Visit note: a pet brand that sells only through its own web shop and online marketplaces.

They want a rechargeable, self-playing cat teaser box, styled as a block of cheese, for cats left alone indoors. A plush lure shows itself in one of several holes in the top, then vanishes and appears in another. At the same time feathers sweep the floor and show past the box on every side. They plan 60,000 a year at a shop price of about 25 euros, so they need it landed for 6 euros with everything in the pack.

Most of their returns come from jammed drives, hair wound into shafts and parcels that arrive broken. A cat will hold the lure or the feathers while the toy runs, and that must do no harm. A 5 kg cat will also stand on it (50 N, anywhere on top). Hair and a spilled water bowl are normal. The packed toy has to survive a 1 m drop.

Targets:
- Box no larger than 190 x 140 mm and 90 mm high, without lure and feathers.
- No more than 350 g with all accessories.
- Two hours of play per charge, from any USB port through a Type-C socket. Plug grips up to 12.35 x 6.5 mm must fit.
- Feathers turn at no more than 100 rpm, or timid cats run off.
- The owner changes the lure and wipes out the inside without tools.
- Two spare lures and two spare feather sets in the pack. The owner can fit either.

They already buy the soft parts, and we must use them: plush balls 26 mm across, and feather tufts about 80 mm long, both on stems 5.7 mm thick. One of the three lures is a feather tuft. A lure with its holder weighs up to 3 g.

Processes and suppliers are open.

# The design

**One motor for two games**

Three cases load this toy: a cat standing on the top with 50 N, a paw holding the lure or the feathers while the motor pushes, and the parcel drop. Hair and water attack everything that turns.

The floor feathers need an upright shaft in the middle. The lure has to reach several holes. A lift under each of four holes means four lures and four drives. A second motor on a turning arm needs leads across a turning joint. Neither suits a landed cost of 6 euros. So I run one spindle through the toy, with the feather rotor below and a hub with a single lure arm above. The arm lifts by a spring and is pressed down by a wavy wall under the lid, so turning the hub is all it takes.

Four holes at (±27.5, ±42) mm lie 50.2 mm from the spindle. The arm hinges 7 mm off the axis and carries the ball's centre 41 mm further out. A 3 g lure needs 0.003 x 9.81 x 41 = 1.2 N mm to lift. The torsion spring gives 2.6 N mm at the top.

**How deep the lure dives**

Towards the ends, a dip of 25.5° takes the ball under the lid. On the long sides that isn't enough. The ball would reach 60 mm from the axis, where the wall's inside is at about 59 mm and the lid latch and circuit board stand further in. There I press the arm down 56°, which brings the ball's outer edge to 48.7 mm and its underside to 27 mm above the floor. Bowl, base plate and the 17 mm arches for the feathers stack up below that, and the lid comes out at 77 mm.

A finger on the arm follows the wall under the lid, whose flanks move the arm by at most 1.9° per degree of hub. They run dry, acetal on polycarbonate. I estimate 12 to 25 mN m at the spindle for friction of 0.2 to 0.35, still to be tested. With the lid off, the spring holds a lure that has stopped at a hole up, ready to be pulled off its O-ring.

**Drive, clutch and stopping place**

A size 300 can motor turns at 4300 rpm on 3.7 V. Three spur stages, 12:36, 12:42 and 12:56, give 49 to 1 and 88 rpm. Two stages of 7 to 1 would need 84-tooth wheels, 51 mm across at module 0.6, and the gearbox cover over the last one would run into the bowl where the lure dives. The motor gives 21 mN m at the spindle at its best efficiency, and 3 x 49 = 147 mN m at stall before losses.

That stall torque must not reach a paw or the teeth. The last wheel therefore drives the spindle through six dogs with 45° flanks, held down by a 5.5 N spring. Without friction they slip at 5.5 N x 5.2 mm = 29 mN m, still above what the ramps ask. Friction and the spring's rise take this to an estimated 55 mN m.

After a slip, counting motor turns no longer tells where the lure is. A slotted cup on the spindle itself, behind the clutch, runs through a light barrier, and the controller shorts the motor at a slot to stop the lure in a hole. A current above 0.2 A for 0.3 s, or no slot for 1 s, counts as a jam: the toy reverses once, then rests.

The gears alternate between acetal and PA6, because unlike plastics wear less on each other. The acetal spindle runs in plain greased bores. At 88 rpm on 6 mm the surface speed is under 0.03 m/s, so ball bearings would be money wasted.

**A lid that carries a cat**

At 60,000 a year every plastic piece can be injection moulded, and the price rewards putting many jobs into one tool. The polycarbonate lid is a single moulding with the ramps, a U-shaped spring latch, two tongues, two beams and the ribs at each end. The latch catches 1.2 mm under the shell.

For 50 N in the middle, I let the two beams alone span 98 mm: 50 x 98 / 4 / 2 = 610 N mm each. At 8.8 mm deep and about 1.35 mm thick that is 35 MPa, against about 60 MPa for polycarbonate at yield and roughly 40 MPa for ABS. Plate and ramp ring help. The worse place is one paw between the two holes of an end, where I estimate 31 MPa and 0.8 mm of sag with everything helping.

From the lid the load passes into the shell, whose seat is backed by four pads on the bowl's edge, and down the screw bosses of both into the base, whose hollow feet fill the shell's legs and stand on rubber pads. The rims are PP, tough enough to snap in and be clawed.

**Hair, water and wires**

The bowl closes off the drive from above, with a raised collar round the hub. A collar under the base laps 1 mm over the rotor's hub. Water that gets past runs into the hollow feet and out through 2 mm holes.

The supply is a 3.7 V, 500 mAh lithium pouch on foam tape, charged at no more than 0.1 A. The control board stands upright behind the wall, with button switch and Type-C socket on its face. The wall opening is 13.2 x 7.4 mm, so the plug's grip enters it. Eight leads with keyed plugs run through forks on the base, and none crosses a joint. A 100 nF capacitor sits on the motor's tabs.

**Putting it together**

Gear pins, gears and the clipped clutch drop into the base. The cover brings the motor with its pinion. Cell, light barrier, cup and board follow, then the bowl with four screws from below. The arm is pinned into the hub on the bench and the hub is screwed to the spindle. The shell comes down over all of it and takes four more screws from below. Lure, lid, pads and rotor go on last.

The owner opens only the latch, and one screw for the rotor. A small screwdriver goes in the pack. For repair, four screws release the shell and the cell peels off.

**Check against the brief**

- Size: met. 169 x 126 mm at the foot of the walls, 80 mm high over the rims, against 190 x 140 and 90 mm.
- Mass: met by estimate, 319 g with accessories against 350 g. A full set is still to be weighed.
- Two hours: met by calculation. 3.7 V x 0.5 Ah / 0.6 W = 3.1 h, before losses.
- Any USB port, Type-C: met by calculation, to be tested. A USB 2.0 port owes a device without data lines only 0.1 A, and charging at 0.24 A would ask 0.24 / 0.1 = 2.4 times that. So the charger is set to let the toy draw at most 0.1 A in all, tolerance included. A Type-C port gives power only if it finds a 5.1 kΩ resistor, and the board carries one for each way up of the plug. A full charge takes more than 0.5 / 0.1 = 5 h. The opening clears the largest grip by 0.85 mm in width and 0.9 mm in height.
- Feather speed: met at 3.7 V, with 88 rpm unloaded. To be tested on a full cell: at 4.2 V it comes to 88 x 4.2 / 3.7 = 100 rpm before friction, which leaves no margin. The controller must therefore hold the motor to 3.7 V on average, which isn't in the model yet.
- Feathers past every side: met on the drawing. They reach about 108 mm from the axis, 24 mm past the ends. Real feathers will vary and must bend round the legs.
- Their balls, tufts and 3 g lure: met for the plush balls, which pass the 37 mm rims and whose stems fit sockets of at least 5.8 mm, missed for the feather lure. It is longer than the room between the arm and the bowl's wall, so it folds and shows less well. May we trim the tuft on this lure, to a length found by trial?
- Lure change and wiping without tools: met. A finger opens the latch, the lure pulls off by hand, and the bowl lies open over 98 x 127 mm.
- Spares: met, two lures and two feather rotors.
- 50 N on top: to be tested. A pounce exceeds 50 N. At its deepest the ball runs only about half a millimetre from the bowl's side, so its fur may brush there, and a sagging lid presses it lower still. A lid that breaks can cut the cat, so it is moulded in polycarbonate, which yields at about 60 MPa: 60 / 31 = 1.9 times the standing load, against 1.3 in ABS. A pounce of 1.9 x 50 = 95 N would reach yield, so its force must be measured and the end ribs thickened if it comes near (the ball passes too close under them to make them deeper). The ramps' friction on it is still to be measured.
- Held lure or feathers: the clutch limits the push to an estimated 55 / 48 = 1.1 N at the ball and 55 / 29 = 1.9 N at the bar's end, until the jam stop acts. The slip torque is to be tested, and so is the arm when a cat pulls the lure straight up. The O-ring holds only about 15 N, so a cat may pull the lure off and swallow parts. Unless trials rule that out, it needs a catch that only the owner can open.
- Hair and spills: to be tested. Nothing is sealed. Water could short the lithium cell and start a fire, so the cell comes with its tabs and protection board under a waterproof lacquer. The control board gets the same once it is soldered, kept off the sockets' contacts and out of the switches.
- 1 m drop: to be tested, above all the latch. The packaging that must cushion it isn't designed yet.
- 6 euros landed: not costed. Parts, moulds, packing and freight must be priced first. One motor, the many-purpose lid, moulded gears and plain bores serve it.

Two more points stay open. At high friction the ramps ask 25 mN m, more than the motor's best point, and I estimate they would lock at a friction of 0.5, so dirt on them could jam the toy. If trials with hair and dust come near that, the finger needs a roller or a slicker plastic. The moulded press fits, such as the pinion's bore, must be held to ±0.035 mm and gauged.

The lid, the charging, the protection from water and every other open point above must be settled before we release the toy. The model that follows still has the feather lure untrimmed. That waits for your answer, then for the trial of its length.

design.py (build123d, millimetres) builds the pieces and their assembly, and ends with product, the parts list, where each made piece names the folder of its shop programs. Its other words: bodies: what moves as one, the first standing still; joins: how the copies of a body hold; joints: a tree, each at 0 in the pose drawn; couples: gears, screws, belts and cables; followers: pushed along until they touch; springs: their two ends; cables: drawn only; order: each copy with the way it comes from, and how far; show: about six seconds of the product at work; beside: lies by the product; bends: pressed aside as the other moves; limbs: a latch, tab or flap that bends as part of its piece; carries: the load of its use; yearly: how many are made in a year; spec: the ratings, loads, sizes and flows of such a product; turn: leaves its place by turning; drives: what moves each axis; tools: tool points with their payload; tolerances: datums, sizes and fits that matter, by piece. Part 1 of 2:

FILE: design.py
"""Cheese house cat teaser: one motor sweeps a feather rotor under the block and a sprung lure under its lid."""

import functools
import math

from build123d import *


# Block
HEIGHT = 77  # floor to the face of the lid
WIDTH, LENGTH, CORNER = 121, 164, 15  # at the shoulder
EDGE = 6  # round of the top edge
SHOULDER = HEIGHT - EDGE
LEAN = 2  # draft of the walls
DRAFT = 0.75  # draft of ribs and bosses
WALL = 2
RIB = 1.2
CEILING = HEIGHT - WALL
SOLE = 1  # the legs end above the floor, on the pads
ARCH, ARCH_X, ARCH_Y, ARCH_R = 17, 86, 126, 3  # height, spans at the ends and the sides, corner
DENT_BLEND = 1.2
DENTS = [  # cheese dents: wall, place along it, ball radius, and its centre outside the wall and above the top
    ("+y", -31, 22, 7, 15.5), ("+y", 0, 10, 0, 6.5), ("+y", 29, 13, -1, 8),
    ("-y", -32, 18, 0, 11.5), ("-y", 0, 10, -0.5, 6.5), ("-y", 29.5, 10, -4, 7),
    ("-x", 56, 10, 3.5, 4.5), ("-x", 30, 16, 8.5, 7), ("-x", -16, 17, 7, 9), ("-x", -57, 12, 2.5, 6),
    ("+x", 61, 11, 5, 4.5), ("+x", 30, 20, 12.5, 9), ("+x", -31, 14, 5.5, 7), ("+x", -62, 12, 2, 6.5),
]

# Lid, rims and latch
HOLE_X, HOLE_Y = 27.5, 42
HOLE_R = math.hypot(HOLE_X, HOLE_Y)
HOLE_ANGLE = math.degrees(math.atan2(HOLE_Y, HOLE_X))
LID_R, SEAM = 22.6, 0.25  # the lid's corners are concentric with the holes
LID_X, LID_Y = HOLE_X + LID_R, HOLE_Y + LID_R
LEDGE, LEDGE_T = 1.3, 1.6  # the lid's seat
RIM_D, RIM_BORE, RIM_H = 46, 37, 3
SKIRT_D, SKIRT_L, SKIRT_PLAY, BARB, BARB_W = 40, 4, 0.2, 0.5, 14
TONGUE_Y, TONGUE_W, TONGUE_OUT, TONGUE_T, TONGUE_Z = 9, 8, 2, 1.5, CEILING - 0.25
BEAM_Y, BEAM_T = 13.2, 1.3  # two beams under the lid carry a cat from seat to seat
BEAM = [(11, 8.8), (22, 14.5), (30, 14.5), (47, 5)]  # from the middle outward, and depth
SPINE_X, SPINE = 4.5, [(19.5, 9), (30, 9), (41, 3.2), (46, 2.2), (62.5, 2.2)]  # three ribs between the holes at each end, likewise
SLOT_W, SLOT_X = 30, 56.5  # the gap of the latch
TAB_W, TAB_Z = 25, 70.5  # the latch's finger tab and the floor of its notch
LATCH_T, LATCH_R, LATCH_X, LATCH_Z = 1.6, 0.8, 52.4, 56  # leaf, inside radius and centre of the U
LATCH_SWING = 7
CATCH_Z, CATCH = 69, 1.2  # underside of the shell's lip, and how far the barb goes under it

# Base and screws
BASE_T, BASE_PLAY, LIP_H, LIP_T = 1.8, 0.2, 4, 1.4
FLOOR = ARCH + BASE_T
FOOT_X, FOOT_Y, FOOT_WALL = 43, 64.5, 1.6
PAD_X, PAD_Y, PAD_D, PAD_T = 51, 72.5, 8, 1.5
CASE_SCREW, CASE_PILOT, CASE_CLEAR, CASE_BOSS = (2.6, 10), 2.15, 3, 5.2
SMALL_SCREW, SMALL_PILOT, SMALL_CLEAR, SMALL_BOSS = (2.2, 8), 1.75, 2.5, 4.6
WELL_D, WELL_BORE, WELL_SEAT = 8.6, 5.7, 1.2  # the base's screw wells; the seat centres the boss
SHELL_SCREW_X, SHELL_SCREW_Y, SHELL_SCREW_Z = 21, 71, 61
BOWL_SCREW_X, BOWL_SCREW_Y, BOWL_SCREW_Z = 29, 47, 36
PRESS_BAND = 0.035  # moulded holes that take a press fit are held to this, either way
WIRE_D, THIN_WIRE_D, FORK_PINCH, FORK_H = 1.1, 0.8, 0.1, 5.5
CELL_FORK, MOTOR_FORK = (-41, 47, -135, WIRE_D), (-41, -40, 180, WIRE_D)  # they pinch the leads: place, heading and lead
INDEX_FORKS = [(-46, 18, -90, THIN_WIRE_D), (-46, -22, -90, THIN_WIRE_D)]
DRAIN_X, DRAIN_Y, DRAIN_D = 47, 79, 2  # a spill runs into the hollow feet and out

# Gear train, 49 to 1; teeth, pins, clutch dogs and both bearings of the spindle run in silicone grease
MODULE, SHIFT, BACKLASH, PRESSURE = 0.6, 0.3, 0.12, 20
PINION, FIRST, SECOND, OUTPUT = 12, 36, 42, 56  # teeth
SECOND_Y = -MODULE * (PINION + OUTPUT) / 2
FIRST_Y = SECOND_Y - MODULE * (PINION + SECOND) / 2
MOTOR_Y = FIRST_Y - MODULE * (PINION + FIRST) / 2
GEAR_Z, GEAR_T, GEAR_H, END_PLAY = 19.3, 2.8, 7, 0.4  # seat, face width, height of a compound gear
COVER_Z, COVER_T = GEAR_Z + GEAR_H + END_PLAY, 1.5
PIN_D, PIN_L, PIN_Z, PIN_BOSS = 2, 14, 15.6, 4
PIN_TIGHT, PIN_SEAT, PIN_FREE = 1.98, 2.05, 2.15
BOX_R, BOX_WALL, BOX_Y = 18.2, 1.4, -44  # inside radius of the gearbox, and the centre of its far end
COVER_SCREWS = [(s * x, y) for x, y in ((15.1, 15.1), (21.4, -36)) for s in (-1, 1)]
MOTOR_D, MOTOR_L, MOTOR_CAP, MOTOR_TABS = 24.4, 12.3, 2.5, 2.5  # size 300 can motor
MOTOR_SHAFT, MOTOR_SHAFT_L, MOTOR_BOSS, MOTOR_BOSS_H, MOTOR_SCREW_X, MOTOR_TAB_X = 2, 8, 6, 1.2, 8.5, 8
MOTOR_Z, WASHER_T = COVER_Z + COVER_T, 0.5
TAB_LEVEL = MOTOR_Z + MOTOR_L + MOTOR_TABS / 2
PINION_L, PINION_BORE = 5, 1.94

# Spindle and slip clutch
SPINDLE_D, RUN_PLAY = 6, 0.2
HEX, HEX_L, HEX_PLAY = 5, 6.4, 0.15
FLATS, FLATS_PLAY = 4.4, 0.12  # the upper end takes index cup and lure hub only in line with each other
ROTOR_Z, SPINDLE_TOP = 9, 43.6
FLANGE_D, FLANGE_T = 13, 1.6
DOG_Z = GEAR_Z + FLANGE_T
DOGS, DOG_R, DOG_L, DOG_W, DOG_H = 6, 5.2, 2, 2.2, 0.6  # flanks at 45 degrees: they slip at 55 mN m
SPRING_Z, SPRING_L, SPRING_D, SPRING_WIRE = DOG_Z + 2, 7, 10.4, 0.8
SLEEVE_D, SLEEVE_L = 8.4, 2.4  # spigots inside the spring
CAP_D, CAP_T = 11.4, 1.2
CAP_Z = SPRING_Z + SPRING_L - SLEEVE_L
CLIP_Z, CLIP_D, CLIP_T, CLIP_MOUTH = SPRING_Z + SPRING_L + CAP_T, 11, 0.7, 4.1  # E-clip, DIN 6799
GROOVE_D, GROOVE_W = 5, 0.75
TOWER_Z, TOWER_D, TOWER_TOP = CLIP_Z + CLIP_T + END_PLAY, 13, 36

# Index: a slotted cup on the spindle runs through a light barrier on the gearbox
CUP_Z, CUP_R, CUP_T, CUP_SKIRT = TOWER_TOP + END_PLAY, 12.4, 1.2, 4.2  # seat, middle of the skirt, wall, skirt below the seat
CUP_SLOT, CUP_SLOT_H = 3.4, 3  # 16 degrees: braked from half speed at a slot's edge, the lure stops in the middle of its hole
SENSOR_L, SENSOR_W, SENSOR_H, SENSOR_GAP, SENSOR_DEEP = 6, 4, 5, 3, 3.5
INDEX_SCREW = COVER_SCREWS[0]  # it holds the sensor's board too
INDEX_ANGLE, INDEX_SCREW_R = math.degrees(math.atan2(INDEX_SCREW[1], INDEX_SCREW[0])), math.hypot(*INDEX_SCREW)
INDEX_L, INDEX_W, INDEX_AT = 17, 15, (16.8, -3.3)  # the board and its middle; x runs from the spindle to the screw
INDEX_PEG, INDEX_PEG_D = (13, -7.5), 2
INDEX_LEADS = [(23, -4.8), (23, -6.8), (23, -8.8)]

# Lure hub, arm and ramps
HINGE_R, HINGE_Z = 7, 70.5
HUB_TOP, HUB_FORK_Z, HUB_KNEE_Z, HUB_FRONT = 73.3, 45.9, 55, 10
HUB_R = 11.2  # the ramps pass outside it as the lid swings down
HUB_GAP, HUB_WALL, HUB_D, HUB_WEB, HUB_FLOOR = 9.9, 2, 8.6, 1.6, 1.3
HINGE_HEAD, HINGE_HEAD_T, HINGE_POINT = 2.8, 0.4, 0.6
ARM_T, ARM_W, ARM_BOSS, ARM_SPAN = 2.6, 4.4, 4.2, 9.4
KNEE, SADDLE = (9, -12), 5  # the arm ducks under the lid's beams: the end of its neck, and its back below the hinge
GRIP_D, GRIP_RIDGE, GRIP_PITCH = 9, 1, 2.2  # held here while a lure is pushed on
LURE_OUT, LURE_UP, LURE_RAKE, LURE_L = 41, 7, 35, 30  # pompom from the hinge; slope and length of the lure
FINGER_D, FINGER_OFF, FINGER_L = 2.8, 6.2, 10.4  # it lies along the lure's plug and runs on the ramps
TAIL, TAIL_D, TAIL_STOP = (-2, -4.8), 3.2, 3  # its stud stops the arm when the lid is off
FULL_SWING = 62  # 6 degrees beyond the ramps, for a lid that gives under a pounce
PEG_D, PEG_L, PEG_PLAY = 4.9, 10.4, 0.15
RING_Z, RING_BORE, RING_CORD, RING_GROOVE = 8, 2.5, 1.5, 2  # an O-ring, squeezed by a fifth, holds the lure with about 15 N
COIL_R, COIL_WIRE, COIL_PITCH, COIL_TURNS, COIL_Y, COIL_LEG = 2.6, 0.4, 0.46, 5, 1.7, 9
HOOK_L, HOOK_D = 8, 2  # the peg that the spring lifts
RAMP_R, RAMP_T, RAMP_DRAFT = 19.7, 1.3, 0.55
DWELL = 0.3  # the lure stands fully up for so many degrees either side of a hole; the notch centres the finger within the arm's play
RAMP = [  # angle of the hub from the latch side, and how far the arm is pressed down there; the flanks run dry, and are as flat as the rims allow
    (0, 56), (5, 55.8), (10, 55), (15, 53.6), (20, 51.5), (25, 48.5), (30, 44.2), (35, 38), (40, 30.2), (43, 25), (46, 19.5), (48.5, 14.8),
    (51, 10.1), (53, 6.4), (54.4, 3.8), (55.6, 1.6), (HOLE_ANGLE - DWELL, 0), (HOLE_ANGLE, 0), (HOLE_ANGLE + DWELL, 0), (58, 1.7), (59.2, 3.9),
    (60.6, 6.5), (62.5, 10), (64.5, 13.8), (67, 18.3), (70, 22.3), (73.5, 24.6), (78, 25.4), (84, 25.5), (90, 25.5),
]

# Bowl
BOWL_T, BOWL_TOP, DECK = 1.5, 72.3, 44.6
BASIN_R, BASIN_ROUND, BASIN_X = 63, 16, 49.7
DIP_X, DIP_DEEP, DIP_R, DIP_START, DIP_SLOPE = 34.6, 35.5, 15.4, 4, 48  # the lure dives here, past the latch and the board
SCOOP_R, SCOOP_Z = 18.8, 74  # the scoops meet the rims
SCOOP_END, SCOOP_END_Z, SCOOP_END_R = 31, 53, 10.5
BACKING_Y, BACKING_L, BACKING_PLAY = 20, 8, 0.15  # four pads on the bowl's edge back the lid's seat at the ends of its beams
COLLAR_BORE, COLLAR_H = 9.6, 0.8

# Board, button and cell
BOARD_W, BOARD_H, BOARD_T, BOARD_X, BOARD_Z = 58, 32, 1.2, -51.8, 46  # back face and centre
BOARD_FRONT, BOARD_R, BOARD_PLAY = BOARD_X - BOARD_T, 1, 0.15
POST_TOP, FORK_Y, FUNNEL = 40, 7.5, 2  # the forks' funnels catch a board that leans by 1.3
BUTTON_Z, BUTTON_D, BUTTON_PLAY, BUTTON_PROUD = 54, 10, 0.25, 0.9
BUTTON_FLANGE, BUTTON_T = 12.6, 1
PORT_Z, PORT_W, PORT_H = 37, 13.2, 7.4  # takes the grip of a USB Type-C plug, 12.35 x 6.5 at most
LAMP_Y, PIPE_D, PIPE_L = -10, 2, 6.5
CELL_SOCKET = dict(side=1, z=48.5, w=9.9, l=6, h=5.5, pitch=2)  # JST PH
MOTOR_SOCKET = dict(side=-1, z=49.5, w=6, l=5, h=3.7, pitch=1.5)  # JST ZH
INDEX_SOCKET = dict(side=-1, z=57.7, w=5, l=4.3, h=2.9, pitch=1)  # JST SH
SOCKET_Y, SOCKET_WALL, PLUG_OUT = BOARD_W / 2 - 1, 0.7, 2.5  # the sockets' mouths face out from the board's ends
SWITCH_W, SWITCH_BODY, SWITCH_H, SWITCH_STEM, SWITCH_TRAVEL = 6, 3.5, 4.3, 3.5, 0.25
CELL_L, CELL_W, CELL_T, CELL_BOARD, CELL_Y = 37, 30, 5, 4, 41  # 503035 pouch; with the shell off it slides out between the wells
TAPE_L, TAPE_W, TAPE_T = 28, 24, 1

# Rotors and lures
BAR_L, BAR_D, BAR_HUB_D, BAR_HUB_L = 58, 4, 8.6, 12
SOCKET_D, SOCKET_L = 9, 11
QUILL_BORE, QUILL_L = 5.8, 8  # seats for feathers and pompoms
ROTOR_ANGLE = HOLE_ANGLE + 30
PLUG_D, PLUG_L = 8.6, 20
POMPOM_D, EAR_D, EAR_AT = 26, 6, 48
FUR, FUR_TUFT, FUR_RINGS = 1, 7.5, [(25, 4), (65, 7), (100, 8), (135, 5)]  # tufts of plush: height, radius, each ring's tilt and count
VANE_T = 0.4  # feathers are flat vanes
TUFTS = {  # each feather: width, level in the bundle, and points on its shaft
    "yellow": [(28, 0, (22, 1), (46, 8), (68, 19)), (24, 0.7, (22, 5), (47, 17), (64, 35)), (26, -0.7, (22, -1), (44, 0), (65, 5)),
               (4, 1.4, (30, 6), (50, 24), (55, 48), (52, 72)), (2, -1.4, (30, 2), (56, 14), (65, 28), (71, 41))],
    "left": [(24, 0, (14, 1), (30, 4), (50, 6)), (20, 0.7, (12, 4), (26, 13), (40, 28)), (16, 1.4, (10, -5), (22, -11), (38, -12)),
             (12, -0.7, (25, 3), (48, 20), (46, 46), (31, 72)), (4, -1.4, (24, 10), (40, 32), (28, 54), (15, 67))],
    "left under": [(7, -2.2, (28, 1), (56, 16), (60, 46), (59, 72)), (7, -1.9, (22, 9), (37, 27), (24, 46), (9, 62))],
    "right": [(24, 0, (12, 1), (26, 3), (44, 4)), (16, 0.7, (10, -5), (22, -12), (36, -20)), (14, 1.4, (10, 5), (20, 11), (36, 14)),
              (3, -0.7, (28, 5), (58, 2), (70, -8), (73, -27))],
    "right under": [(11, -1.4, (30, 7), (60, 12), (83, -9), (89, -39)), (22, -1.7, (26, -3), (50, -15), (72, -33))],
    "green left": [(18, 0, (16, -4), (38, -3), (58, 8)), (13, 0.7, (9, 1), (17, 8), (22, 21)), (6, -0.7, (28, -4), (54, 6), (62, 23), (52, 38)),
                   (13, 1.4, (15, -5), (30, -11), (42, -19)), (6, -1.4, (30, -6), (50, -14), (53, -38))],
    "green right": [(7, 0, (25, 4), (55, 11), (73, 20), (69, 45)), (12, 0.7, (24, -1), (50, -3), (68, -2)),
                    (12, -0.7, (15, -8), (33, -18), (56, -30)), (10, 1.4, (12, 3), (24, 6), (40, 9))],
    "pink": [(14, 0, (12, -3), (28, -12), (44, -24)), (14, 0.7, (12, 3), (24, 4), (38, 2)), (12, -0.7, (9, -6), (17, -15), (27, -26))],
    "pink under": [(16, -1.4, (10, 6), (24, 15), (44, 21)), (4, -1.7, (20, 11), (48, 18), (75, 21))],
}

BLUE_ROTOR_AT, WHITE_ROTOR_AT = (-196, 212, -6), (-181, 256, -8)
GREY_LURE_AT, FEATHER_LURE_AT = (-242, 148, 4), (-171, 153, -10)
DRIVER_AT, DRIVER_L, HANDLE_L, HANDLE_D, BLADE_D = (-233, 182, -1), 74, 42, 6.4, 2.5
USB_A_AT, USB_C_AT = (-172, 97.5, 0), (-169, 113, 24)
USB_A = dict(w=12, h=4.5, r=0.5, out=12, grip=(15, 7, 16))  # USB Type-A plug
USB_C = dict(w=8.25, h=2.4, r=1.15, out=6.65, grip=(10, 5.6, 15))  # USB Type-C plug
LEAD_D, RELIEF_L = 3, 4
LEAD_COIL = [(-205, 97, 7), (-218, 96, 5), (-226, 104, 4.6), (-218, 112, 4.6), (-206, 107, 2), (-197, 98, 1.5), (-188, 90, 1.5), (-178, 85, 1.5),
             (-166, 83, 1.5), (-156, 91, 1.5), (-161, 103, 2.5), (-176, 104, 7.6), (-194, 104, 8), (-207, 111, 5.5), (-220, 116, 1.5),
             (-229, 106, 1.5), (-224, 94, 1.5), (-212, 92, 1.5), (-200, 98, 4)]

UP = (Align.CENTER, Align.CENTER, Align.MIN)
CUT = Mode.SUBTRACT


def tan(degrees):
    return math.tan(math.radians(degrees))


def polar(length, degrees):
    return Vector(length, 0).rotate(Axis.Z, degrees)


def corners(x, y):
    return [(i * x, j * y) for i in (-1, 1) for j in (-1, 1)]


def wall_x(z, inset=0):
    """Half the width of the block at that height."""
    return WIDTH / 2 + (SHOULDER - z) * tan(LEAN) - inset


def oblong(width, length, radius=0, at=(0, 0)):
    with BuildSketch() as outline:
        with Locations(at):
            RectangleRounded(width, length, radius) if radius else Rectangle(width, length)
    return outline.sketch


def hexagon(flats, turn=0):
    with BuildSketch() as outline:
        RegularPolygon(flats / 2, 6, major_radius=False, rotation=turn)
    return outline.sketch


def side_view(*points):
    """A closed outline through (x, z) points."""
    return Face(Wire.make_polygon([(x, 0, z) for x, z in points]))


def prism(outline, z0, z1, draft=0, mode=Mode.ADD):
    """The outline stands at z0 and narrows towards z1."""
    face, way = outline.face(), Vector(0, 0, abs(z1 - z0))
    face = face if face.normal_at().Z > 0 else -face
    solid = Solid.extrude_taper(face, way, draft) if draft else Solid.extrude(face, way)
    add((solid if z1 > z0 else solid.mirror(Plane.XY)).moved(Location((0, 0, z0))), mode=mode)


def pillar(d, z0, z1, draft=0, mode=Mode.ADD):
    """A boss or hole that is d across at z0 and narrows towards z1."""
    height = abs(z1 - z0)
    with Locations(Location((0, 0, z0), (0 if z1 > z0 else 180, 0, 0))):
        if draft:
            Cone(d / 2, d / 2 - height * tan(draft), height, align=UP, mode=mode)
        else:
            Cylinder(d / 2, height, align=UP, mode=mode)


def lead_in(d, z, way, size=0.3):
    """Chamfers the mouth of a hole that runs from z upward (1) or downward (-1)."""
    pillar(d + 2 * size, z, z + way * (size + 0.1), 45, CUT)


def round_ended(d, length):
    """A rod about the z axis; length lies between the centres of its ends."""
    with BuildPart() as rod:
        with BuildSketch(Plane.XZ):
            SlotCenterToCenter(length, d, rotation=90)
            split(bisect_by=Plane.YZ)
        revolve(axis=Axis.Z)
    return rod.part


def block_plan(z, inset=0):
    grow = wall_x(z, inset) - WIDTH / 2
    return oblong(WIDTH + 2 * grow, LENGTH + 2 * grow, CORNER + grow)


def lid_plan(grow=0):
    return oblong(2 * (LID_X + grow), 2 * (LID_Y + grow), LID_R + grow)


def dent_centre(wall, along, out, up):
    way = 1 if wall[0] == "+" else -1
    return (way * (WIDTH / 2 + out), along, HEIGHT + up) if wall[1] == "x" else (along, way * (LENGTH / 2 + out), HEIGHT + up)


@functools.cache
def cheese(inset=0, bottom=SOLE, dented=True):
    """The block as one solid; with an inset, the room inside it."""
    with BuildPart() as block:
        prism(block_plan(bottom, inset), bottom, HEIGHT - inset, LEAN)
        fillet(block.edges().group_by(Axis.Z)[-1], EDGE - inset)
        for wall, along, radius, out, up in DENTS * dented:
            with Locations(dent_centre(wall, along, out, up)):
                Sphere(radius + inset, rotation=(0, 90, 45), mode=CUT)
        if dented and not inset:
            fillet(block.faces().filter_by(GeomType.SPHERE).edges(), DENT_BLEND)
    return block.part


def arch(span, plane):
    with BuildPart() as opening:
        with BuildSketch(plane) as outline:
            Trapezoid(span + 2 * ARCH * tan(5), 2 * ARCH, 85)
            fillet(outline.vertices().group_by(Axis.Y)[-1], ARCH_R)
        extrude(amount=LENGTH, both=True)
    return opening.part


def button_wall(z):
    """Looks out through the wall on the button's side, from the middle of the block."""
    return Plane((0, 0, z), x_dir=(0, -1, 0), z_dir=(-1, 0, 0))


def wall_openings(start, end):
    """Button hole, charging port and the light pipe's hole."""
    with BuildPart() as openings:
        with BuildSketch(button_wall(0).offset(start)):
            with Locations((0, BUTTON_Z)):
                Circle(BUTTON_D / 2 + BUTTON_PLAY)
            with Locations((0, PORT_Z)):
                RectangleRounded(PORT_W, PORT_H, 1.4)
            with Locations((-LAMP_Y, PORT_Z)):
                Circle(PIPE_D / 2 + 0.02)
        extrude(amount=end - start)
    return openings.part


def latch_room():
    """The gap and the notch in the shell's edge."""
    with BuildPart() as room:
        prism(oblong(2 * (SLOT_X - LID_X), SLOT_W, at=(LID_X, 0)), SHOULDER, HEIGHT + 1)
        prism(oblong(12, TAB_W + 1, at=(WIDTH / 2 - 1, 0)), HEIGHT + 1, TAB_Z, 3)
    return room.part


@functools.cache
def make_shell():
    with BuildPart() as shell:
        add(cheese())
        add(cheese(WALL, SOLE - 1), mode=CUT)
        add(arch(ARCH_X, Plane.XZ), mode=CUT)
        add(arch(ARCH_Y, Plane.YZ), mode=CUT)
        # Seat of the lid
        prism(lid_plan(SEAM + LEDGE_T), CEILING + 0.5, CEILING - LEDGE_T, 3)
        prism(lid_plan(SEAM), CEILING, HEIGHT + 1, mode=CUT)
        prism(lid_plan(-LEDGE), SHOULDER, HEIGHT, mode=CUT)
        for y in (-TONGUE_Y, TONGUE_Y):
            prism(oblong(2 * TONGUE_OUT + 1, TONGUE_W + 1, at=(-LID_X, y)), SHOULDER, CEILING, mode=CUT)
        # Notch for the latch, and the lip that it snaps under
        add(latch_room(), mode=CUT)
        lip = SLOT_X + 0.1
        extrude(side_view((lip, CATCH_Z), (lip, TAB_Z - 0.6), (lip + 0.5, TAB_Z), (WIDTH / 2 - 1, TAB_Z), (WIDTH / 2 - 1, CATCH_Z)), TAB_W / 2 - 0.5, both=True)
        # Screw bosses
        with Locations(*corners(SHELL_SCREW_X, SHELL_SCREW_Y)):
            pillar(CASE_BOSS + 0.3, CEILING + 0.5, SHELL_SCREW_Z, 0.6)
            pillar(CASE_PILOT, SHELL_SCREW_Z, CEILING - 0.5, 0.6, CUT)
            lead_in(CASE_PILOT, SHELL_SCREW_Z, 1)
        add(wall_openings(WIDTH / 2 - 4, WIDTH), mode=CUT)
    return shell.part


LURE_WAY, LURE_ACROSS = polar(1, LURE_RAKE), polar(1, LURE_RAKE + 90)
LURE_SEAT = Vector(LURE_OUT, LURE_UP) - LURE_WAY * LURE_L  # the plug's end, from the hinge
FINGER_ROOT = LURE_SEAT + LURE_ACROSS * FINGER_OFF


def on_finger(along, angle, swing):
    """A point of the finger's axis when the hub is at angle and the arm is pressed down by swing."""
    reach = (FINGER_ROOT + LURE_WAY * along).rotate(Axis.Z, -swing)
    return polar(HINGE_R + reach.X, angle) + Vector(0, 0, HINGE_Z + reach.Y)


def ramp_edge(radius, before, row, after):
    """Where the finger touches a ramp of that radius, on its way through three rows of RAMP."""
    along, way = 0, on_finger(1, *row) - on_finger(0, *row)
    for _ in range(8):
        centre = on_finger(along, *row)
        run = (centre - on_finger(along, *before)).normalized() + (on_finger(along, *after) - centre).normalized()
        touch = centre + way.cross(run).normalized() * FINGER_D / 2
        along += radius - math.hypot(touch.X, touch.Y)
    return touch


def ramp_quarter():
    """A round wall under the lid, whose edge is cut to the path of the arm's finger."""
    rows = [(-angle, swing) for angle, swing in RAMP[2:0:-1]] + RAMP + [(180 - angle, swing) for angle, swing in RAMP[-2:-4:-1]]
    sections = []
    for three in zip(rows, rows[1:], rows[2:]):
        inner, outer = (ramp_edge(RAMP_R + side * RAMP_T, *three) for side in (-1, 1))
        sections.append(Wire.make_polygon([inner, outer, (outer.X, outer.Y, DECK), (inner.X, inner.Y, DECK)]))
    low = ramp_edge(RAMP_R + RAMP_T, *rows[1:4]).Z
    root = RAMP_T / 2 + (CEILING - low) * tan(RAMP_DRAFT)
    with BuildPart() as ramp:
        revolve(side_view((RAMP_R - root, CEILING), (RAMP_R - RAMP_T / 2, low), (RAMP_R + RAMP_T / 2, low), (RAMP_R + root, CEILING)), Axis.Z, 90)
        add(Solid.make_loft(sections), mode=CUT)
    return ramp.part


def lid_rib(depths):
    """A rib along x under the lid, through (x, depth) points."""
    start, end, deepest = depths[0][0], depths[-1][0], max(depth for _, depth in depths)
    with BuildPart() as rib:
        prism(oblong(end - start, BEAM_T + deepest * tan(RAMP_DRAFT), at=((start + end) / 2, 0)), CEILING, CEILING - deepest - 1, RAMP_DRAFT)
        extrude(side_view((start, CEILING), *[(x, CEILING - depth) for x, depth in depths], (end, CEILING)), WALL, both=True, mode=Mode.INTERSECT)
    return rib.part


def latch_width():
    with BuildPart() as width:
        prism(oblong(WIDTH / 2, TAB_W, at=(LID_X, 0)), HEIGHT, LATCH_Z - 5, 3)
    return width.part


def latch():
    """A U-shaped spring with a barb, and a tab that continues the round of the shell. Its legs meet before it is overstrained."""
    inner, outer = LATCH_R, LATCH_R + LATCH_T
    barb, neck, root = SLOT_X + 0.1 + CATCH, SLOT_X - 0.6, LID_X - WALL
    with BuildPart() as spring:
        with BuildSketch(Plane.XZ):
            with BuildLine():
                Polyline((LATCH_X - outer, LATCH_Z), (LATCH_X - outer - 0.3, CATCH_Z - 3), (root, CEILING), (root, CEILING + 1),
                         (LID_X, CEILING + 1), (LID_X, CEILING), (LATCH_X - inner - 0.15, CATCH_Z), (LATCH_X - inner, LATCH_Z))
                ThreePointArc((LATCH_X - inner, LATCH_Z), (LATCH_X, LATCH_Z - inner), (LATCH_X + inner, LATCH_Z))
                Polyline((LATCH_X + inner, LATCH_Z), (LATCH_X + inner + 0.15, CATCH_Z), (neck - 1.4, TAB_Z + 0.5), (SLOT_X, HEIGHT),
                         (WIDTH / 2 + 1, HEIGHT), (WIDTH / 2 + 1, TAB_Z + 0.4), (neck + 0.3, TAB_Z + 0.25), (neck, CATCH_Z - 0.05),
                         (barb, CATCH_Z - 0.25), (barb, CATCH_Z - 0.8), (LATCH_X + outer + 0.2, CATCH_Z - 5), (LATCH_X + outer, LATCH_Z))
                ThreePointArc((LATCH_X + outer, LATCH_Z), (LATCH_X, LATCH_Z - outer), (LATCH_X - outer, LATCH_Z))
            make_face()
        extrude(amount=TAB_W, both=True)
        add(latch_width(), mode=Mode.INTERSECT)
        add(cheese(dented=False), mode=Mode.INTERSECT)
    return spring.part


@functools.cache
def make_lid():
    with BuildPart() as lid:
        prism(lid_plan(), CEILING, HEIGHT)
        with Locations(*corners(HOLE_X, HOLE_Y)):
            pillar(SKIRT_D + SKIRT_PLAY, CEILING, HEIGHT, mode=CUT)
        add(latch())
        # Two tongues hook under the shell
        top, tip = TONGUE_Z, -LID_X - TONGUE_OUT
        tongue = side_view((-LID_X, CEILING + 1), (-LID_X, top), (tip + 0.6, top), (tip, top - 0.5),
                           (tip, top - TONGUE_T), (-LID_X + 2, top - TONGUE_T), (-LID_X + 3, CEILING + 1))
        for y in (-TONGUE_Y, TONGUE_Y):
            extrude(tongue.moved(Location((0, y, 0))), TONGUE_W / 2, both=True)
        # Ramps that press the lure down between the holes
        quarter = ramp_quarter()
        half = [quarter, quarter.mirror(Plane.XZ)]
        add(half + [ramp.mirror(Plane.YZ) for ramp in half])
        # Beams from seat to seat, and ribs between the holes
        with Locations((0, -BEAM_Y), (0, BEAM_Y)):
            add(lid_rib([(-x, depth) for x, depth in BEAM[::-1]] + BEAM))
        with Locations((-SPINE_X, 0), (0, 0), (SPINE_X, 0)), PolarLocations(0, 2, 90):
            add(lid_rib(SPINE))
    return lid.part


def make_rim():
    """Stands on the lid's face at z = 0."""
    bore, skirt, hook = RIM_BORE / 2, SKIRT_D / 2, -WALL - 0.2
    with BuildPart() as rim:
        with BuildSketch(Plane.XZ) as section:
            Polygon((bore, -WALL), (bore + 0.6, -SKIRT_L), (skirt - 0.2, -SKIRT_L), (skirt, hook - 1.4), (skirt, 0),
                    (RIM_D / 2, 0), (RIM_D / 2, RIM_H), (bore + 0.15, RIM_H), align=None)
            fillet(section.vertices().group_by(Axis.Y)[-1], 2)
        revolve(axis=Axis.Z)
        # Two barbs snap under the lid
        with BuildPart():
            revolve(side_view((skirt - 0.5, hook), (skirt + BARB, hook), (skirt + BARB, hook - 0.3), (skirt - 0.5, hook - 1.8)), Axis.Z)
            Box(RIM_D, BARB_W, 2 * SKIRT_L, mode=Mode.INTERSECT)
    return rim.part


def ball_on_cone(r0, r1, length):
    """Two balls on the z axis, r0 at the origin and r1 at -length, and the cone that touches both."""
    slope = math.degrees(math.asin((r0 - r1) / length))
    wide, narrow = polar(r0, -slope), polar(r1, -slope) - Vector(0, length)
    with BuildPart() as drop:
        with BuildSketch(Plane.XZ):
            with BuildLine():
                RadiusArc((0, r0), wide, r0)
                Line(wide, narrow)
                RadiusArc(narrow, (0, -length - r1), r1)
                Line((0, -length - r1), (0, r0))
            make_face()
        revolve(axis=Axis.Z)
    return drop.part


@functools.cache
def basin(grow=0, top=BOWL_TOP):
    """The room in which the lure sweeps; grown by the wall, the outside of the bowl."""
    run, rise = HOLE_R - SCOOP_END, SCOOP_Z - SCOOP_END_Z
    scoop = ball_on_cone(SCOOP_R + grow, SCOOP_END_R + grow, math.hypot(run, rise))
    scoop = Location((HOLE_R, 0, SCOOP_Z), (0, math.degrees(math.atan2(run, rise)), 0)) * Rot(0, 0, 180) * scoop
    flank = polar(DIP_R + grow, 90 + DIP_SLOPE) + Vector(DIP_X, DIP_DEEP)
    with BuildPart() as room:
        pillar(2 * (BASIN_R + grow + 0.2), CEILING, DECK - grow, DRAFT)
        fillet(room.edges().group_by(Axis.Z)[0], BASIN_ROUND + grow)
        for side in (0, 180):
            with BuildSketch(Plane.XY.offset(CEILING).rotated((0, 0, side))):
                with BuildLine():
                    start = flank - polar((flank.X - DIP_START) / math.cos(math.radians(DIP_SLOPE)), DIP_SLOPE)
                    Polyline((DIP_X + DIP_R + grow, DIP_DEEP), (DIP_X + DIP_R + grow, 0), (start.X, 0), start, flank)
                    RadiusArc(flank, (DIP_X + DIP_R + grow, DIP_DEEP), DIP_R + grow)
                make_face()
            revolve(axis=Axis((0, 0, CEILING), (1, 0, 0)))
        for angle in (HOLE_ANGLE, 180 - HOLE_ANGLE, 180 + HOLE_ANGLE, -HOLE_ANGLE):
            add(scoop.rotate(Axis.Z, angle))
        prism(oblong(2 * (BASIN_X + grow + (top - BOWL_TOP) * tan(DRAFT)), LENGTH), top, FLOOR, DRAFT, Mode.INTERSECT)
    return room.part


def bowl_notch():
    with BuildPart() as notch:
        prism(oblong(10, TAB_W + 2, at=(BASIN_X, 0)), CEILING, LATCH_Z - LATCH_R - LATCH_T - 1, 3.5)
    return notch.part


@functools.cache
def make_bowl():
    top, back, front = BOARD_Z + BOARD_H / 2 + 0.3, BOARD_X + BOARD_PLAY, BOARD_FRONT - BOARD_PLAY
    mouth, tip = front - FUNNEL, top - 1 - 1.5 * FUNNEL
    fork = side_view((-BASIN_X, BOWL_TOP), (mouth - 0.8, BOWL_TOP), (mouth - 0.5, tip), (mouth, tip), (front, top - 1),
                     (front, top), (back - 0.1, top), (back + 0.15, PORT_Z), (2 - BASIN_X, PORT_Z - 6))
    with BuildPart() as forks:  # they back the board behind button and charging socket, and hold it down
        extrude(fork, RIB, both=True)
        prism(oblong(WIDTH, RIB + 0.6), BOWL_TOP, PORT_Z - 7, 0.55, Mode.INTERSECT)
    with BuildPart() as bowl:
        add(basin(BOWL_T))
        with Locations((0, -FORK_Y), (0, FORK_Y)):
            add(forks.part)
        with Locations(*corners(BOWL_SCREW_X, BOWL_SCREW_Y)):
            pillar(CASE_BOSS + 0.3, DECK + 6, BOWL_SCREW_Z, 0.6)
            pillar(CASE_PILOT, BOWL_SCREW_Z, DECK, 0.6, CUT)
            lead_in(CASE_PILOT, BOWL_SCREW_Z, 1)
        add(basin(0, BOWL_TOP + 0.5), mode=CUT)
        # A collar round the hub keeps hair out of the drive
        pillar(COLLAR_BORE + 2.4, DECK - 1, DECK + COLLAR_H, 5)
        pillar(COLLAR_BORE, DECK - 5, DECK + COLLAR_H, mode=CUT)
        add(bowl_notch(), mode=CUT)
        for at in corners(BASIN_X + BOWL_T / 2, BACKING_Y):
            prism(oblong(BOWL_T, BACKING_L, at=at), BOWL_TOP, CEILING - LEDGE_T - BACKING_PLAY, 5)
    return bowl.part


def gearbox_plan(grow=0):
    with BuildSketch() as outline:
        SlotCenterPoint((0, BOX_Y / 2), (0, 0), 2 * (BOX_R + grow))
    return outline.sketch


def foot_plan(x, y, inset=0):
    """A foot of the base, which fills the leg in that corner."""
    with BuildSketch() as outline:
        add(block_plan(ARCH, WALL + BASE_PLAY + 0.1 + inset))
        with Locations((x * (FOOT_X + inset + 20), y * (FOOT_Y + inset + 20))):
            Rectangle(40, 40, mode=Mode.INTERSECT)
        square = [v for v in outline.vertices() if min(abs(abs(v.X) - FOOT_X - inset), abs(abs(v.Y) - FOOT_Y - inset)) < 0.01]
        fillet(square, 2.3 - inset)
    return outline.sketch


WELLS = [(x, y, SHELL_SCREW_Z) for x, y in corners(SHELL_SCREW_X, SHELL_SCREW_Y)] + [(x, y, BOWL_SCREW_Z) for x, y in corners(BOWL_SCREW_X, BOWL_SCREW_Y)]


@functools.cache
def make_base():
    edge = WALL + BASE_PLAY
    with BuildPart() as base:
        prism(block_plan(ARCH, edge), ARCH, FLOOR + LIP_H, LEAN)
        prism(block_plan(FLOOR + LIP_H, edge + LIP_T - 0.2), FLOOR + LIP_H, FLOOR, 1, CUT)
        # Hollow feet with a recess for the pad
        for x, y in corners(1, 1):
            prism(foot_plan(x, y), ARCH, SOLE, 1)
            prism(foot_plan(x, y, FOOT_WALL), FLOOR, SOLE + BASE_T, 1, CUT)
        with Locations(*corners(PAD_X, PAD_Y)):
            pillar(PAD_D + 0.4, SOLE, PAD_T, mode=CUT)
        with Locations(*corners(DRAIN_X, DRAIN_Y)):
            pillar(DRAIN_D, SOLE, SOLE + BASE_T, mode=CUT)
        # Wells for the screws of shell and bowl
        for x, y, z in WELLS:
            flare = 2 * (z - ARCH) * tan(DRAFT)
            with Locations((x, y)):
                pillar(WELL_D + flare, ARCH, z + WELL_SEAT, DRAFT)
                pillar(WELL_BORE + flare, ARCH, z - BASE_T, DRAFT, CUT)
                pillar(CASE_BOSS + 0.9, z + WELL_SEAT, z, 12, CUT)
                pillar(CASE_CLEAR, z - BASE_T, z, mode=CUT)
        # Lower half of the gearbox
        prism(gearbox_plan(BOX_WALL + 0.1), FLOOR, COVER_Z, DRAFT)
        prism(gearbox_plan(), COVER_Z, FLOOR, DRAFT, CUT)
        with Locations(*COVER_SCREWS):
            pillar(SMALL_BOSS + 0.2, FLOOR, COVER_Z, DRAFT)
            pillar(SMALL_PILOT, COVER_Z, FLOOR + 0.5, mode=CUT)
            lead_in(SMALL_PILOT, COVER_Z, -1)
        with Locations((0, FIRST_Y), (0, SECOND_Y)):
            pillar(PIN_BOSS + 0.6, FLOOR, GEAR_Z)
            pillar(PIN_BOSS + 0.6, ARCH, PIN_Z - 1.1, 5)
            pillar(PIN_SEAT, PIN_Z, GEAR_Z, mode=CUT)
            lead_in(PIN_SEAT, GEAR_Z, -1)
        pillar(SLEEVE_D + 0.6, FLOOR, GEAR_Z)
        pillar(SPINDLE_D + RUN_PLAY, ARCH, GEAR_Z, mode=CUT)
        lead_in(SPINDLE_D + RUN_PLAY, GEAR_Z, -1)
        # A collar laps over the rotor's hub and keeps hair out
        pillar(BAR_HUB_D + 3.6, ARCH, ARCH - 3, DRAFT)
        pillar(BAR_HUB_D + 1.2, ARCH - 3, ARCH, DRAFT, CUT)
        # Pocket of the cell
        for side in (-1, 1):
            prism(oblong(RIB + 0.1, TAPE_L, at=(side * (CELL_W / 2 + 1.3), CELL_Y)), FLOOR, FLOOR + CELL_T, DRAFT)
        # Grooved posts for the board, braced against the push of a plug
        middle, groove = BOARD_X - BOARD_T / 2, BOARD_T + 2 * BOARD_PLAY + 0.15
        for side in (-1, 1):
            prism(oblong(4.5, 3.6, at=(middle, side * (BOARD_W / 2 + 0.3))), FLOOR, POST_TOP, 0.6)
            prism(oblong(RIB + 0.2, 7, at=(middle, side * (BOARD_W / 2 + 4.5))), FLOOR, POST_TOP - 6, 0.6)
        prism(oblong(groove, BOARD_W + 0.6, at=(middle, 0)), POST_TOP, BOARD_Z - BOARD_H / 2, 0.6, CUT)
        prism(oblong(groove + 1.2, BOARD_W + 1.8, at=(middle, 0)), POST_TOP, POST_TOP - 1.2, 30, CUT)
        # Forks for the leads, with flared mouths
        for x, y, heading, lead in (CELL_FORK, MOTOR_FORK, *INDEX_FORKS):
            place, gap = Location((x, y), heading), lead - FORK_PINCH
            for side in (-1, 1):
                prism(place * oblong(4, RIB, at=(0, side * (gap + RIB) / 2)), FLOOR, FLOOR + FORK_H, 0.6)
            prism(place * oblong(8, gap + 1.2), FLOOR + FORK_H, FLOOR + FORK_H - 1.1, 30, CUT)
    return base.part


ON_INDEX = Location((0, 0, MOTOR_Z), (0, 0, INDEX_ANGLE))


def make_gearbox_cover():
    with BuildPart() as cover:
        with BuildSketch(Plane.XY.offset(COVER_Z)):
            add(gearbox_plan(BOX_WALL))
            with Locations(*COVER_SCREWS):
                Circle(SMALL_BOSS / 2 + 0.5)
        extrude(amount=COVER_T)
        # A spigot sets it in the lower half
        prism(gearbox_plan(-0.08), COVER_Z, COVER_Z - 1.5, 8)
        prism(gearbox_plan(-1.4), COVER_Z - 1.5, COVER_Z, mode=CUT)
        # Tower over the clutch, with the spindle's upper bearing
        pillar(TOWER_D + 2 * COVER_T, MOTOR_Z, TOWER_Z + COVER_T, 1)
        pillar(SPINDLE_D + 2 * COVER_T + 0.2, TOWER_Z + COVER_T, TOWER_TOP, 1)
        pillar(TOWER_D, COVER_Z, TOWER_Z, 1, CUT)
        pillar(SPINDLE_D + RUN_PLAY, TOWER_Z, TOWER_TOP, 0.6, CUT)
        lead_in(SPINDLE_D + RUN_PLAY, TOWER_Z, 1)
        with Locations((0, FIRST_Y), (0, SECOND_Y)):
            pillar(PIN_BOSS, MOTOR_Z, PIN_Z + PIN_L + 1.5)
            pillar(PIN_FREE, COVER_Z, PIN_Z + PIN_L + 0.4, mode=CUT)
            lead_in(PIN_FREE, COVER_Z, 1)
        with Locations((0, MOTOR_Y)):
            pillar(MOTOR_BOSS + 0.1, COVER_Z, MOTOR_Z, mode=CUT)
            lead_in(MOTOR_BOSS + 0.1, MOTOR_Z, -1)
        with Locations(*COVER_SCREWS, (-MOTOR_SCREW_X, MOTOR_Y), (MOTOR_SCREW_X, MOTOR_Y)):
            pillar(SMALL_CLEAR, COVER_Z, MOTOR_Z, mode=CUT)
        with Locations(ON_INDEX * Location(INDEX_PEG)):  # clocks the index board
            pillar(INDEX_PEG_D, 0, BOARD_T + 0.2)
            pillar(INDEX_PEG_D, BOARD_T + 0.2, BOARD_T + 0.8, 30)
    return cover.part


def gear(teeth):
    """Involute teeth. A wheel has a tooth towards -y, a pinion a gap towards +y."""
    shift, addendum, first = (SHIFT, 0.95, 90 + 180 / teeth) if teeth == PINION else (-SHIFT, 1.05, -90)
    pitch = MODULE * teeth / 2
    base = pitch * math.cos(math.radians(PRESSURE))
    tip, root = pitch + MODULE * (addendum + shift), pitch - MODULE * (1.4 - shift)
    involute = lambda r: math.tan(a := math.acos(min(base / r, 1))) - a
    thick = MODULE * (math.pi / 2 + 2 * shift * tan(PRESSURE)) - BACKLASH * (0.3 if teeth == PINION else 0.7)
    half = lambda r: math.degrees(thick / (2 * pitch) + involute(pitch) - involute(r))
    radii = (root, (max(root, base) + tip) / 2, tip)
    edges = []
    for n in range(teeth):
        angle = first + n * 360 / teeth
        rising, falling = ([polar(r, angle + side * half(r)) for r in radii] for side in (-1, 1))
        edges += [Edge.make_three_point_arc(*rising), Edge.make_line(rising[2], falling[2]), Edge.make_three_point_arc(*falling[::-1]),
                  Edge.make_line(falling[0], polar(root, angle + 360 / teeth - half(root)))]
    return Face(Wire(edges))


def make_motor_pinion():
    with BuildPart() as pinion:
        prism(gear(PINION), 0, PINION_L)
        pillar(PINION_BORE, 0, PINION_L, mode=CUT)
        lead_in(PINION_BORE, PINION_L, -1)
        lead_in(PINION_BORE, 0, 1)
    return pinion.part


def compound_gear(teeth, wheel_z, pinion_z):
    with BuildPart() as wheel:
        prism(gear(teeth), wheel_z, wheel_z + GEAR_T)
        prism(gear(PINION), pinion_z, pinion_z + GEAR_H - GEAR_T - 0.2)
        pillar(PIN_BOSS + 0.6, 0, GEAR_H)
        pillar(PIN_FREE, 0, GEAR_H, mode=CUT)
        lead_in(PIN_FREE, 0, 1)
    return wheel.part


def make_first_gear():
    return compound_gear(FIRST, 0.2, GEAR_T + 0.2)


def make_second_gear():
    return compound_gear(SECOND, GEAR_H - GEAR_T - 0.2, 0)


def dogs(play=0, mode=Mode.ADD):
    with PolarLocations(DOG_R, DOGS):
        dog = side_view((-DOG_W / 2 - play, DOG_Z), (DOG_W / 2 + play, DOG_Z), (DOG_W / 2 - DOG_H, DOG_Z + DOG_H + play), (DOG_H - DOG_W / 2, DOG_Z + DOG_H + play))
        add(extrude(dog, DOG_L / 2 + 3 * play, both=True, mode=Mode.PRIVATE).rotate(Axis.Z, 90), mode=mode)


def make_output_wheel():
    """It runs free on the spindle and drives it through the dogs; overloaded, it lifts against the spring."""
    with BuildPart() as wheel:
        prism(gear(OUTPUT), GEAR_Z + 0.2, GEAR_Z + 0.2 + GEAR_T)
        pillar(MODULE * OUTPUT - 5, GEAR_Z, DOG_Z, mode=CUT)
        pillar(FLANGE_D + 0.6, DOG_Z, SPRING_Z)
        pillar(SLEEVE_D, SPRING_Z, SPRING_Z + SLEEVE_L)
        pillar(SPINDLE_D + RUN_PLAY, DOG_Z, SPRING_Z + SLEEVE_L, mode=CUT)
        lead_in(SPINDLE_D + RUN_PLAY, DOG_Z, 1)
        dogs(0.04, CUT)
    return wheel.part


def flatted(play=0):
    """The section of the spindle's upper end."""
    with BuildSketch() as outline:
        Circle((SPINDLE_D - 0.15 + play) / 2)
        Rectangle(2 * SPINDLE_D, FLATS + play, mode=Mode.INTERSECT)
    return outline.sketch


def make_spindle():
    with BuildPart() as spindle:
        prism(hexagon(HEX, 30), ROTOR_Z + HEX_L, ROTOR_Z, 0.6)
        pillar(SPINDLE_D, ROTOR_Z + HEX_L, GEAR_Z)
        pillar(FLANGE_D, GEAR_Z, DOG_Z)
        dogs()
        pillar(SPINDLE_D + 0.05, DOG_Z, SPRING_Z, 0.7)
        pillar(SPINDLE_D, DOG_Z, CLIP_Z + CLIP_T - GROOVE_W)
        pillar(GROOVE_D, DOG_Z, TOWER_Z)
        pillar(SPINDLE_D, CLIP_Z + CLIP_T, CUP_Z, 0.6)
        prism(flatted(), CUP_Z, SPINDLE_TOP, 0.6)
        chamfer(spindle.edges().group_by(Axis.Z)[0] + spindle.edges().group_by(Axis.Z)[-1], 0.3)
        # Cored from both ends; the cores are the pilots of the rotor's and the hub's screws
        pillar(SMALL_PILOT + 0.05, ROTOR_Z, CAP_Z - 3.5, 0.6, CUT)
        pillar(SMALL_PILOT + 0.05, SPINDLE_TOP, CAP_Z - 0.5, 0.6, CUT)
    return spindle.part


def make_clutch_spring():
    with BuildPart() as spring:
        pillar(SPRING_D, 0, SPRING_L)
        pillar(SPRING_D - 2 * SPRING_WIRE, 0, SPRING_L, mode=CUT)
    return spring.part


def make_spring_cap():
    with BuildPart() as cap:
        pillar(SLEEVE_D, 0, SLEEVE_L)
        pillar(CAP_D, SLEEVE_L, SLEEVE_L + CAP_T)
        pillar(SPINDLE_D + RUN_PLAY, 0, SLEEVE_L + CAP_T, mode=CUT)
        lead_in(SPINDLE_D + RUN_PLAY, 0, 1)
    return cap.part


def cup_slots(length):
    with BuildPart() as slots:
        for hole in (HOLE_ANGLE, -HOLE_ANGLE):
            prism(Rot(0, 0, INDEX_ANGLE - hole) * oblong(length, CUP_SLOT), -CUP_SKIRT, CUP_SLOT_H - CUP_SKIRT, 4)
    return slots.part


def make_index_cup():
    """It stands on z = 0 and sheds dirt past the bearing. A slot lies in the light barrier whenever the lure is in a hole."""
    inner, outer = CUP_R - CUP_T / 2, CUP_R + CUP_T / 2
    with BuildPart() as cup:
        pillar(2 * outer, -CUP_SKIRT, CUP_T, 1)
        fillet(cup.edges().group_by(Axis.Z)[-1], CUP_T + 0.8)
        with BuildPart(mode=CUT) as room:
            pillar(2 * inner, -CUP_SKIRT, 0, 1)
            fillet(room.edges().group_by(Axis.Z)[-1], 0.8)
        prism(flatted(FLATS_PLAY), 0, CUP_T, mode=CUT)
        prism(flatted(FLATS_PLAY + 0.6), 0, 0.4, 45, CUT)
        add(cup_slots(3 * outer), mode=CUT)
    return cup.part


def make_index_board():
    with BuildPart() as board:
        prism(oblong(INDEX_L, INDEX_W, BOARD_R, INDEX_AT), 0, BOARD_T)
        with Locations((INDEX_SCREW_R, 0)):
            pillar(SMALL_CLEAR, 0, BOARD_T, mode=CUT)
        with Locations(INDEX_PEG):
            pillar(INDEX_PEG_D + 0.2, 0, BOARD_T, mode=CUT)
    return board.part


def fork_plan(radius):
    with BuildSketch() as outline:
        SlotCenterPoint((HUB_FRONT, 0), (0, 0), 2 * radius)
    return outline.sketch


def hub_side():
    """The fork seen from the side: its cheeks reach forward to the pin, above the lure's dive."""
    foot = HUB_D / 2 - 0.3
    return side_view((-HUB_FRONT, HUB_FORK_Z), (foot, HUB_FORK_Z), (foot + 0.6, HUB_KNEE_Z), (HUB_FRONT - 0.4, HINGE_Z - 4), (HUB_FRONT, HUB_TOP), (-HUB_FRONT, HUB_TOP))


HUB_SEAT = CUP_Z + CUP_T + 0.1
HUB_SIDE = HUB_GAP / 2 + HUB_WALL
ON_HINGE = Location((HINGE_R, HUB_SIDE, HINGE_Z), (-90, 0, 0))  # under the pin's head, looking out of the cheek


def make_lure_hub():
    stop = HINGE_R + Vector(TAIL).rotate(Axis.Z, TAIL_STOP).X + TAIL_D / 2
    leg, rib_top = HINGE_R - COIL_R - COIL_WIRE / 2, HINGE_Z - COIL_R - 1
    with BuildPart() as hub:
        prism(fork_plan(HUB_SIDE), HUB_TOP, HUB_FORK_Z, DRAFT)
        extrude(hub_side(), HUB_GAP, both=True, mode=Mode.INTERSECT)
        pillar(2 * HUB_R, HUB_TOP, HUB_FORK_Z, DRAFT, Mode.INTERSECT)
        pillar(HUB_D + 0.2, HUB_FORK_Z, HUB_SEAT, DRAFT)
        with BuildPart(mode=CUT):
            prism(fork_plan(HUB_GAP / 2), HUB_TOP, HUB_FORK_Z + HUB_FLOOR, DRAFT)
            prism(fork_plan(HUB_GAP / 2 + 0.5), HUB_TOP, HUB_TOP - 0.6, 45)
            # A lug stops the arm's tail, and a rib takes the spring's leg, which its sloping top guides in
            prism(oblong(HUB_WALL, 4, at=(stop + HUB_WALL / 2 - 0.1, -ARM_T / 2 - 2.4)), HUB_KNEE_Z, rib_top + 0.7, 0.6, CUT)
            rib = side_view((leg + 0.1, HUB_FORK_Z), (leg - 0.1, rib_top - 3), (leg - 1.2, rib_top), (leg - 1.7, rib_top), (leg - 1.95, HUB_FORK_Z))
            extrude(rib.moved(Location((0, HUB_GAP / 2, 0))), 1.5, dir=(0, -1, 0), mode=CUT)
        prism(flatted(FLATS_PLAY), HUB_SEAT, SPINDLE_TOP, 0.5, CUT)
        prism(flatted(FLATS_PLAY + 0.6), HUB_SEAT, HUB_SEAT + 0.4, 45, CUT)
        pillar(SMALL_CLEAR, SPINDLE_TOP, HUB_FORK_Z, mode=CUT)
        pillar(5, HUB_FORK_Z + HUB_FLOOR, SPINDLE_TOP + HUB_WEB, 1, CUT)
        with Locations(ON_HINGE):
            pillar(PIN_TIGHT, 0, -2 * HUB_SIDE, mode=CUT)
            lead_in(PIN_TIGHT, 0, -1)
    return hub.part


GRIP = LURE_SEAT - LURE_WAY * GRIP_D / 2 + LURE_ACROSS
HOOK = Vector(KNEE).normalized() * HOOK_L
ON_PEG = Location((LURE_SEAT.X, 0, LURE_SEAT.Y), (0, 90 - LURE_RAKE, 0))

LEG_ANGLE = math.degrees(math.atan2(HOOK.Y, HOOK.X) - math.asin((COIL_R + (HOOK_D + COIL_WIRE) / 2) / HOOK_L))
COIL_WRAP = 360 * COIL_TURNS + 90 - LEG_ANGLE


def make_lure_arm():
    """The hinge is the y axis; the lure points to +x and up. As the lid shuts, its ramps slide along the back and onto the finger, with no step between."""
    heel = (-SADDLE - FINGER_ROOT.Y) / LURE_WAY.Y
    with BuildPart() as arm:
        with BuildSketch(Plane.XZ):
            SlotCenterPoint(Vector(KNEE) / 2, KNEE, ARM_W)
            SlotCenterPoint(Vector(TAIL) / 2, TAIL, TAIL_D + 0.4)
            Polygon(KNEE, GRIP - LURE_ACROSS * GRIP_D / 2, LURE_SEAT - LURE_ACROSS * (GRIP_D / 2 - 1), FINGER_ROOT + LURE_WAY * min(heel, 0),
                    (KNEE[0] / 2, -SADDLE), align=None)
            with Locations(GRIP - LURE_WAY * 0.2):
                Circle(GRIP_D / 2 - 0.1)
        extrude(amount=ARM_T / 2, both=True)
        with Locations(Rot(-90, 0, 0)):
            pillar(ARM_BOSS, -ARM_SPAN / 2, ARM_SPAN / 2)
            pillar(PIN_FREE, -ARM_SPAN / 2, ARM_SPAN / 2, mode=CUT)
            for side in (-1, 1):
                lead_in(PIN_FREE, side * ARM_SPAN / 2, -side, 0.4)
            with Locations((TAIL[0], -TAIL[1])):
                pillar(TAIL_D, 0, 0.3 - ARM_SPAN / 2)
            with Locations((HOOK.X, -HOOK.Y)):
                pillar(HOOK_D, 0, COIL_Y + 1)
        with Locations(ON_PEG):
            with Locations((-FINGER_OFF, 0, FINGER_L / 2 - 2)):
                add(round_ended(FINGER_D, FINGER_L + 4))
            with Locations(*[(-1, side * ARM_T / 2, n * GRIP_PITCH - GRIP_D / 2) for side in (-1, 1) for n in (-1, 0, 1)]):
                add(round_ended(GRIP_RIDGE, GRIP_D / 2).rotate(Axis.Y, 90))
            pillar(PEG_D + 2, 0, -1.5, 45)
            pillar(PEG_D, 0, RING_Z - RING_GROOVE / 2, 0.6)
            pillar(RING_BORE + 0.06, 0, PEG_L)
            pillar(PEG_D - 0.5, RING_Z + RING_GROOVE / 2, PEG_L, 20)  # clear of the plug, so the neck is never bent
    return arm.part


def coil_path():
    """The wire of the arm's spring, wound about the y axis: the hub's leg, the coils, the arm's leg."""
    height = COIL_PITCH * COIL_WRAP / 360
    coils = Edge.make_helix(COIL_PITCH, height, COIL_R, lefthand=True)
    coils = Plane((0, COIL_Y + height, 0), x_dir=(-1, 0, 0), z_dir=(0, -1, 0)).location * coils
    return [Edge.make_line(coils @ 0 - (coils % 0) * COIL_LEG, coils @ 0), coils, Edge.make_line(coils @ 1, coils @ 1 + (coils % 1) * COIL_LEG)]


def make_arm_spring():
    first, _, last = coil_path()
    with BuildPart() as spring:
        with Locations(Rot(-90, 0, 0)):  # close-wound coils
            pillar(2 * COIL_R + COIL_WIRE + 0.02, COIL_Y - COIL_WIRE / 2, (first @ 1).Y + COIL_WIRE / 2)
            pillar(2 * COIL_R - COIL_WIRE - 0.02, COIL_Y - COIL_WIRE / 2, (first @ 1).Y + COIL_WIRE / 2, mode=CUT)
        for leg in (first, last):
            with Locations(Plane(leg @ 0, z_dir=leg % 0).location):
                pillar(COIL_WIRE - 0.02, 0, COIL_LEG)
    return spring.part


def make_lure_plug():
    with BuildPart() as plug:
        pillar(PLUG_D, PLUG_L, 0, 0.6)
        chamfer(plug.edges().group_by(Axis.Z)[0], 0.5)
        pillar(PEG_D + PEG_PLAY, 0, PLUG_L - QUILL_L, 0.6, CUT)
        lead_in(PEG_D + PEG_PLAY, 0, 1, 0.4)
        pillar(QUILL_BORE + 0.2, PLUG_L, PLUG_L - QUILL_L, 0.6, CUT)
    return plug.part


def make_rotor_bar():
    """The hub's hexagon opens to +z, the feather sockets to +x and -x."""
    with BuildPart() as bar:
        for side in (-1, 1):
            pillar(BAR_HUB_D, 0, side * BAR_HUB_L / 2, 1)
            with Locations(Rot(0, side * 90, 0)):
                pillar(BAR_D, 0, BAR_L / 2 - SOCKET_L)
                pillar(SOCKET_D, BAR_L / 2 - SOCKET_L + 0.6, BAR_L / 2)
                pillar(SOCKET_D, BAR_L / 2 - SOCKET_L + 0.6, BAR_L / 2 - SOCKET_L - 0.2, 72)
                pillar(QUILL_BORE, BAR_L / 2, BAR_L / 2 - QUILL_L - 1, mode=CUT)
        prism(hexagon(HEX + HEX_PLAY), 0, BAR_HUB_L / 2, mode=CUT)
        lead_in(HEX + 1, BAR_HUB_L / 2, -1)
        pillar(SMALL_CLEAR, 0, -HUB_WEB, mode=CUT)
        pillar(5.2, -BAR_HUB_L / 2, -HUB_WEB, 1, CUT)
    return bar.part


BUTTON_BACK = wall_x(BUTTON_Z + BUTTON_FLANGE / 2, WALL) - BUTTON_T
BUTTON_STROKE = BUTTON_BACK + BOARD_FRONT - SWITCH_H + SWITCH_TRAVEL


def make_button():
    """The flange stands on z = 0, the face looks to +z."""
    face = wall_x(BUTTON_Z) + BUTTON_PROUD - BUTTON_BACK
    with BuildPart() as button:
        pillar(BUTTON_FLANGE, 0, BUTTON_T)
        pillar(BUTTON_D, BUTTON_T, face, 1)
        fillet(button.edges().group_by(Axis.Z)[-1], 0.7)
        with Locations((0, 0, face + 24.6)):
            Sphere(25, mode=CUT)  # dished for the finger
        pillar(BUTTON_D - 2.6, 0, face - 1.7, 1, CUT)
        pillar(2.2, face - 1.7, 0)  # presses the switch
    return button.part


def make_control_board():
    with BuildPart() as board:
        prism(oblong(BOARD_W, BOARD_H, BOARD_R), 0, BOARD_T)
    return board.part


def make_cell_tape():
    with BuildPart() as tape:
        prism(oblong(TAPE_L, TAPE_W, 2), 0, TAPE_T)
    return tape.part


# Bought parts


def pan_head_screw(d, length, head, high, point):
    """Cross-recessed; the head bears on z = 0 and the shank points to -z."""
    with BuildPart() as screw:
        pillar(head, 0, high)
        fillet(screw.edges().group_by(Axis.Z)[-1], 0.45 * high)
        for turn in (0, 90):
            with Locations(Rot(0, 0, turn)):
                extrude(side_view((-0.3 * head, high), (0.3 * head, high), (0, 0.1)).rotate(Axis.Z, turn), 0.06 * head, both=True, mode=CUT)
        pillar(d, 0, point - length)
        pillar(d, point - length, -length, 26 if point > d / 2 else 45)
    return screw.part


def make_case_screw():
    return pan_head_screw(*CASE_SCREW, 4.9, 2.1, 2)


def make_small_screw():
    return pan_head_screw(*SMALL_SCREW, 4.2, 1.8, 1.7)


def make_motor_screw():
    return pan_head_screw(2, 4, 4, 1.6, 0.25)


def make_wave_washer():
    """DIN 137, M2, as pressed flat."""
    with BuildPart() as washer:
        pillar(5, 0, WASHER_T)
        pillar(2.2, 0, WASHER_T, mode=CUT)
    return washer.part
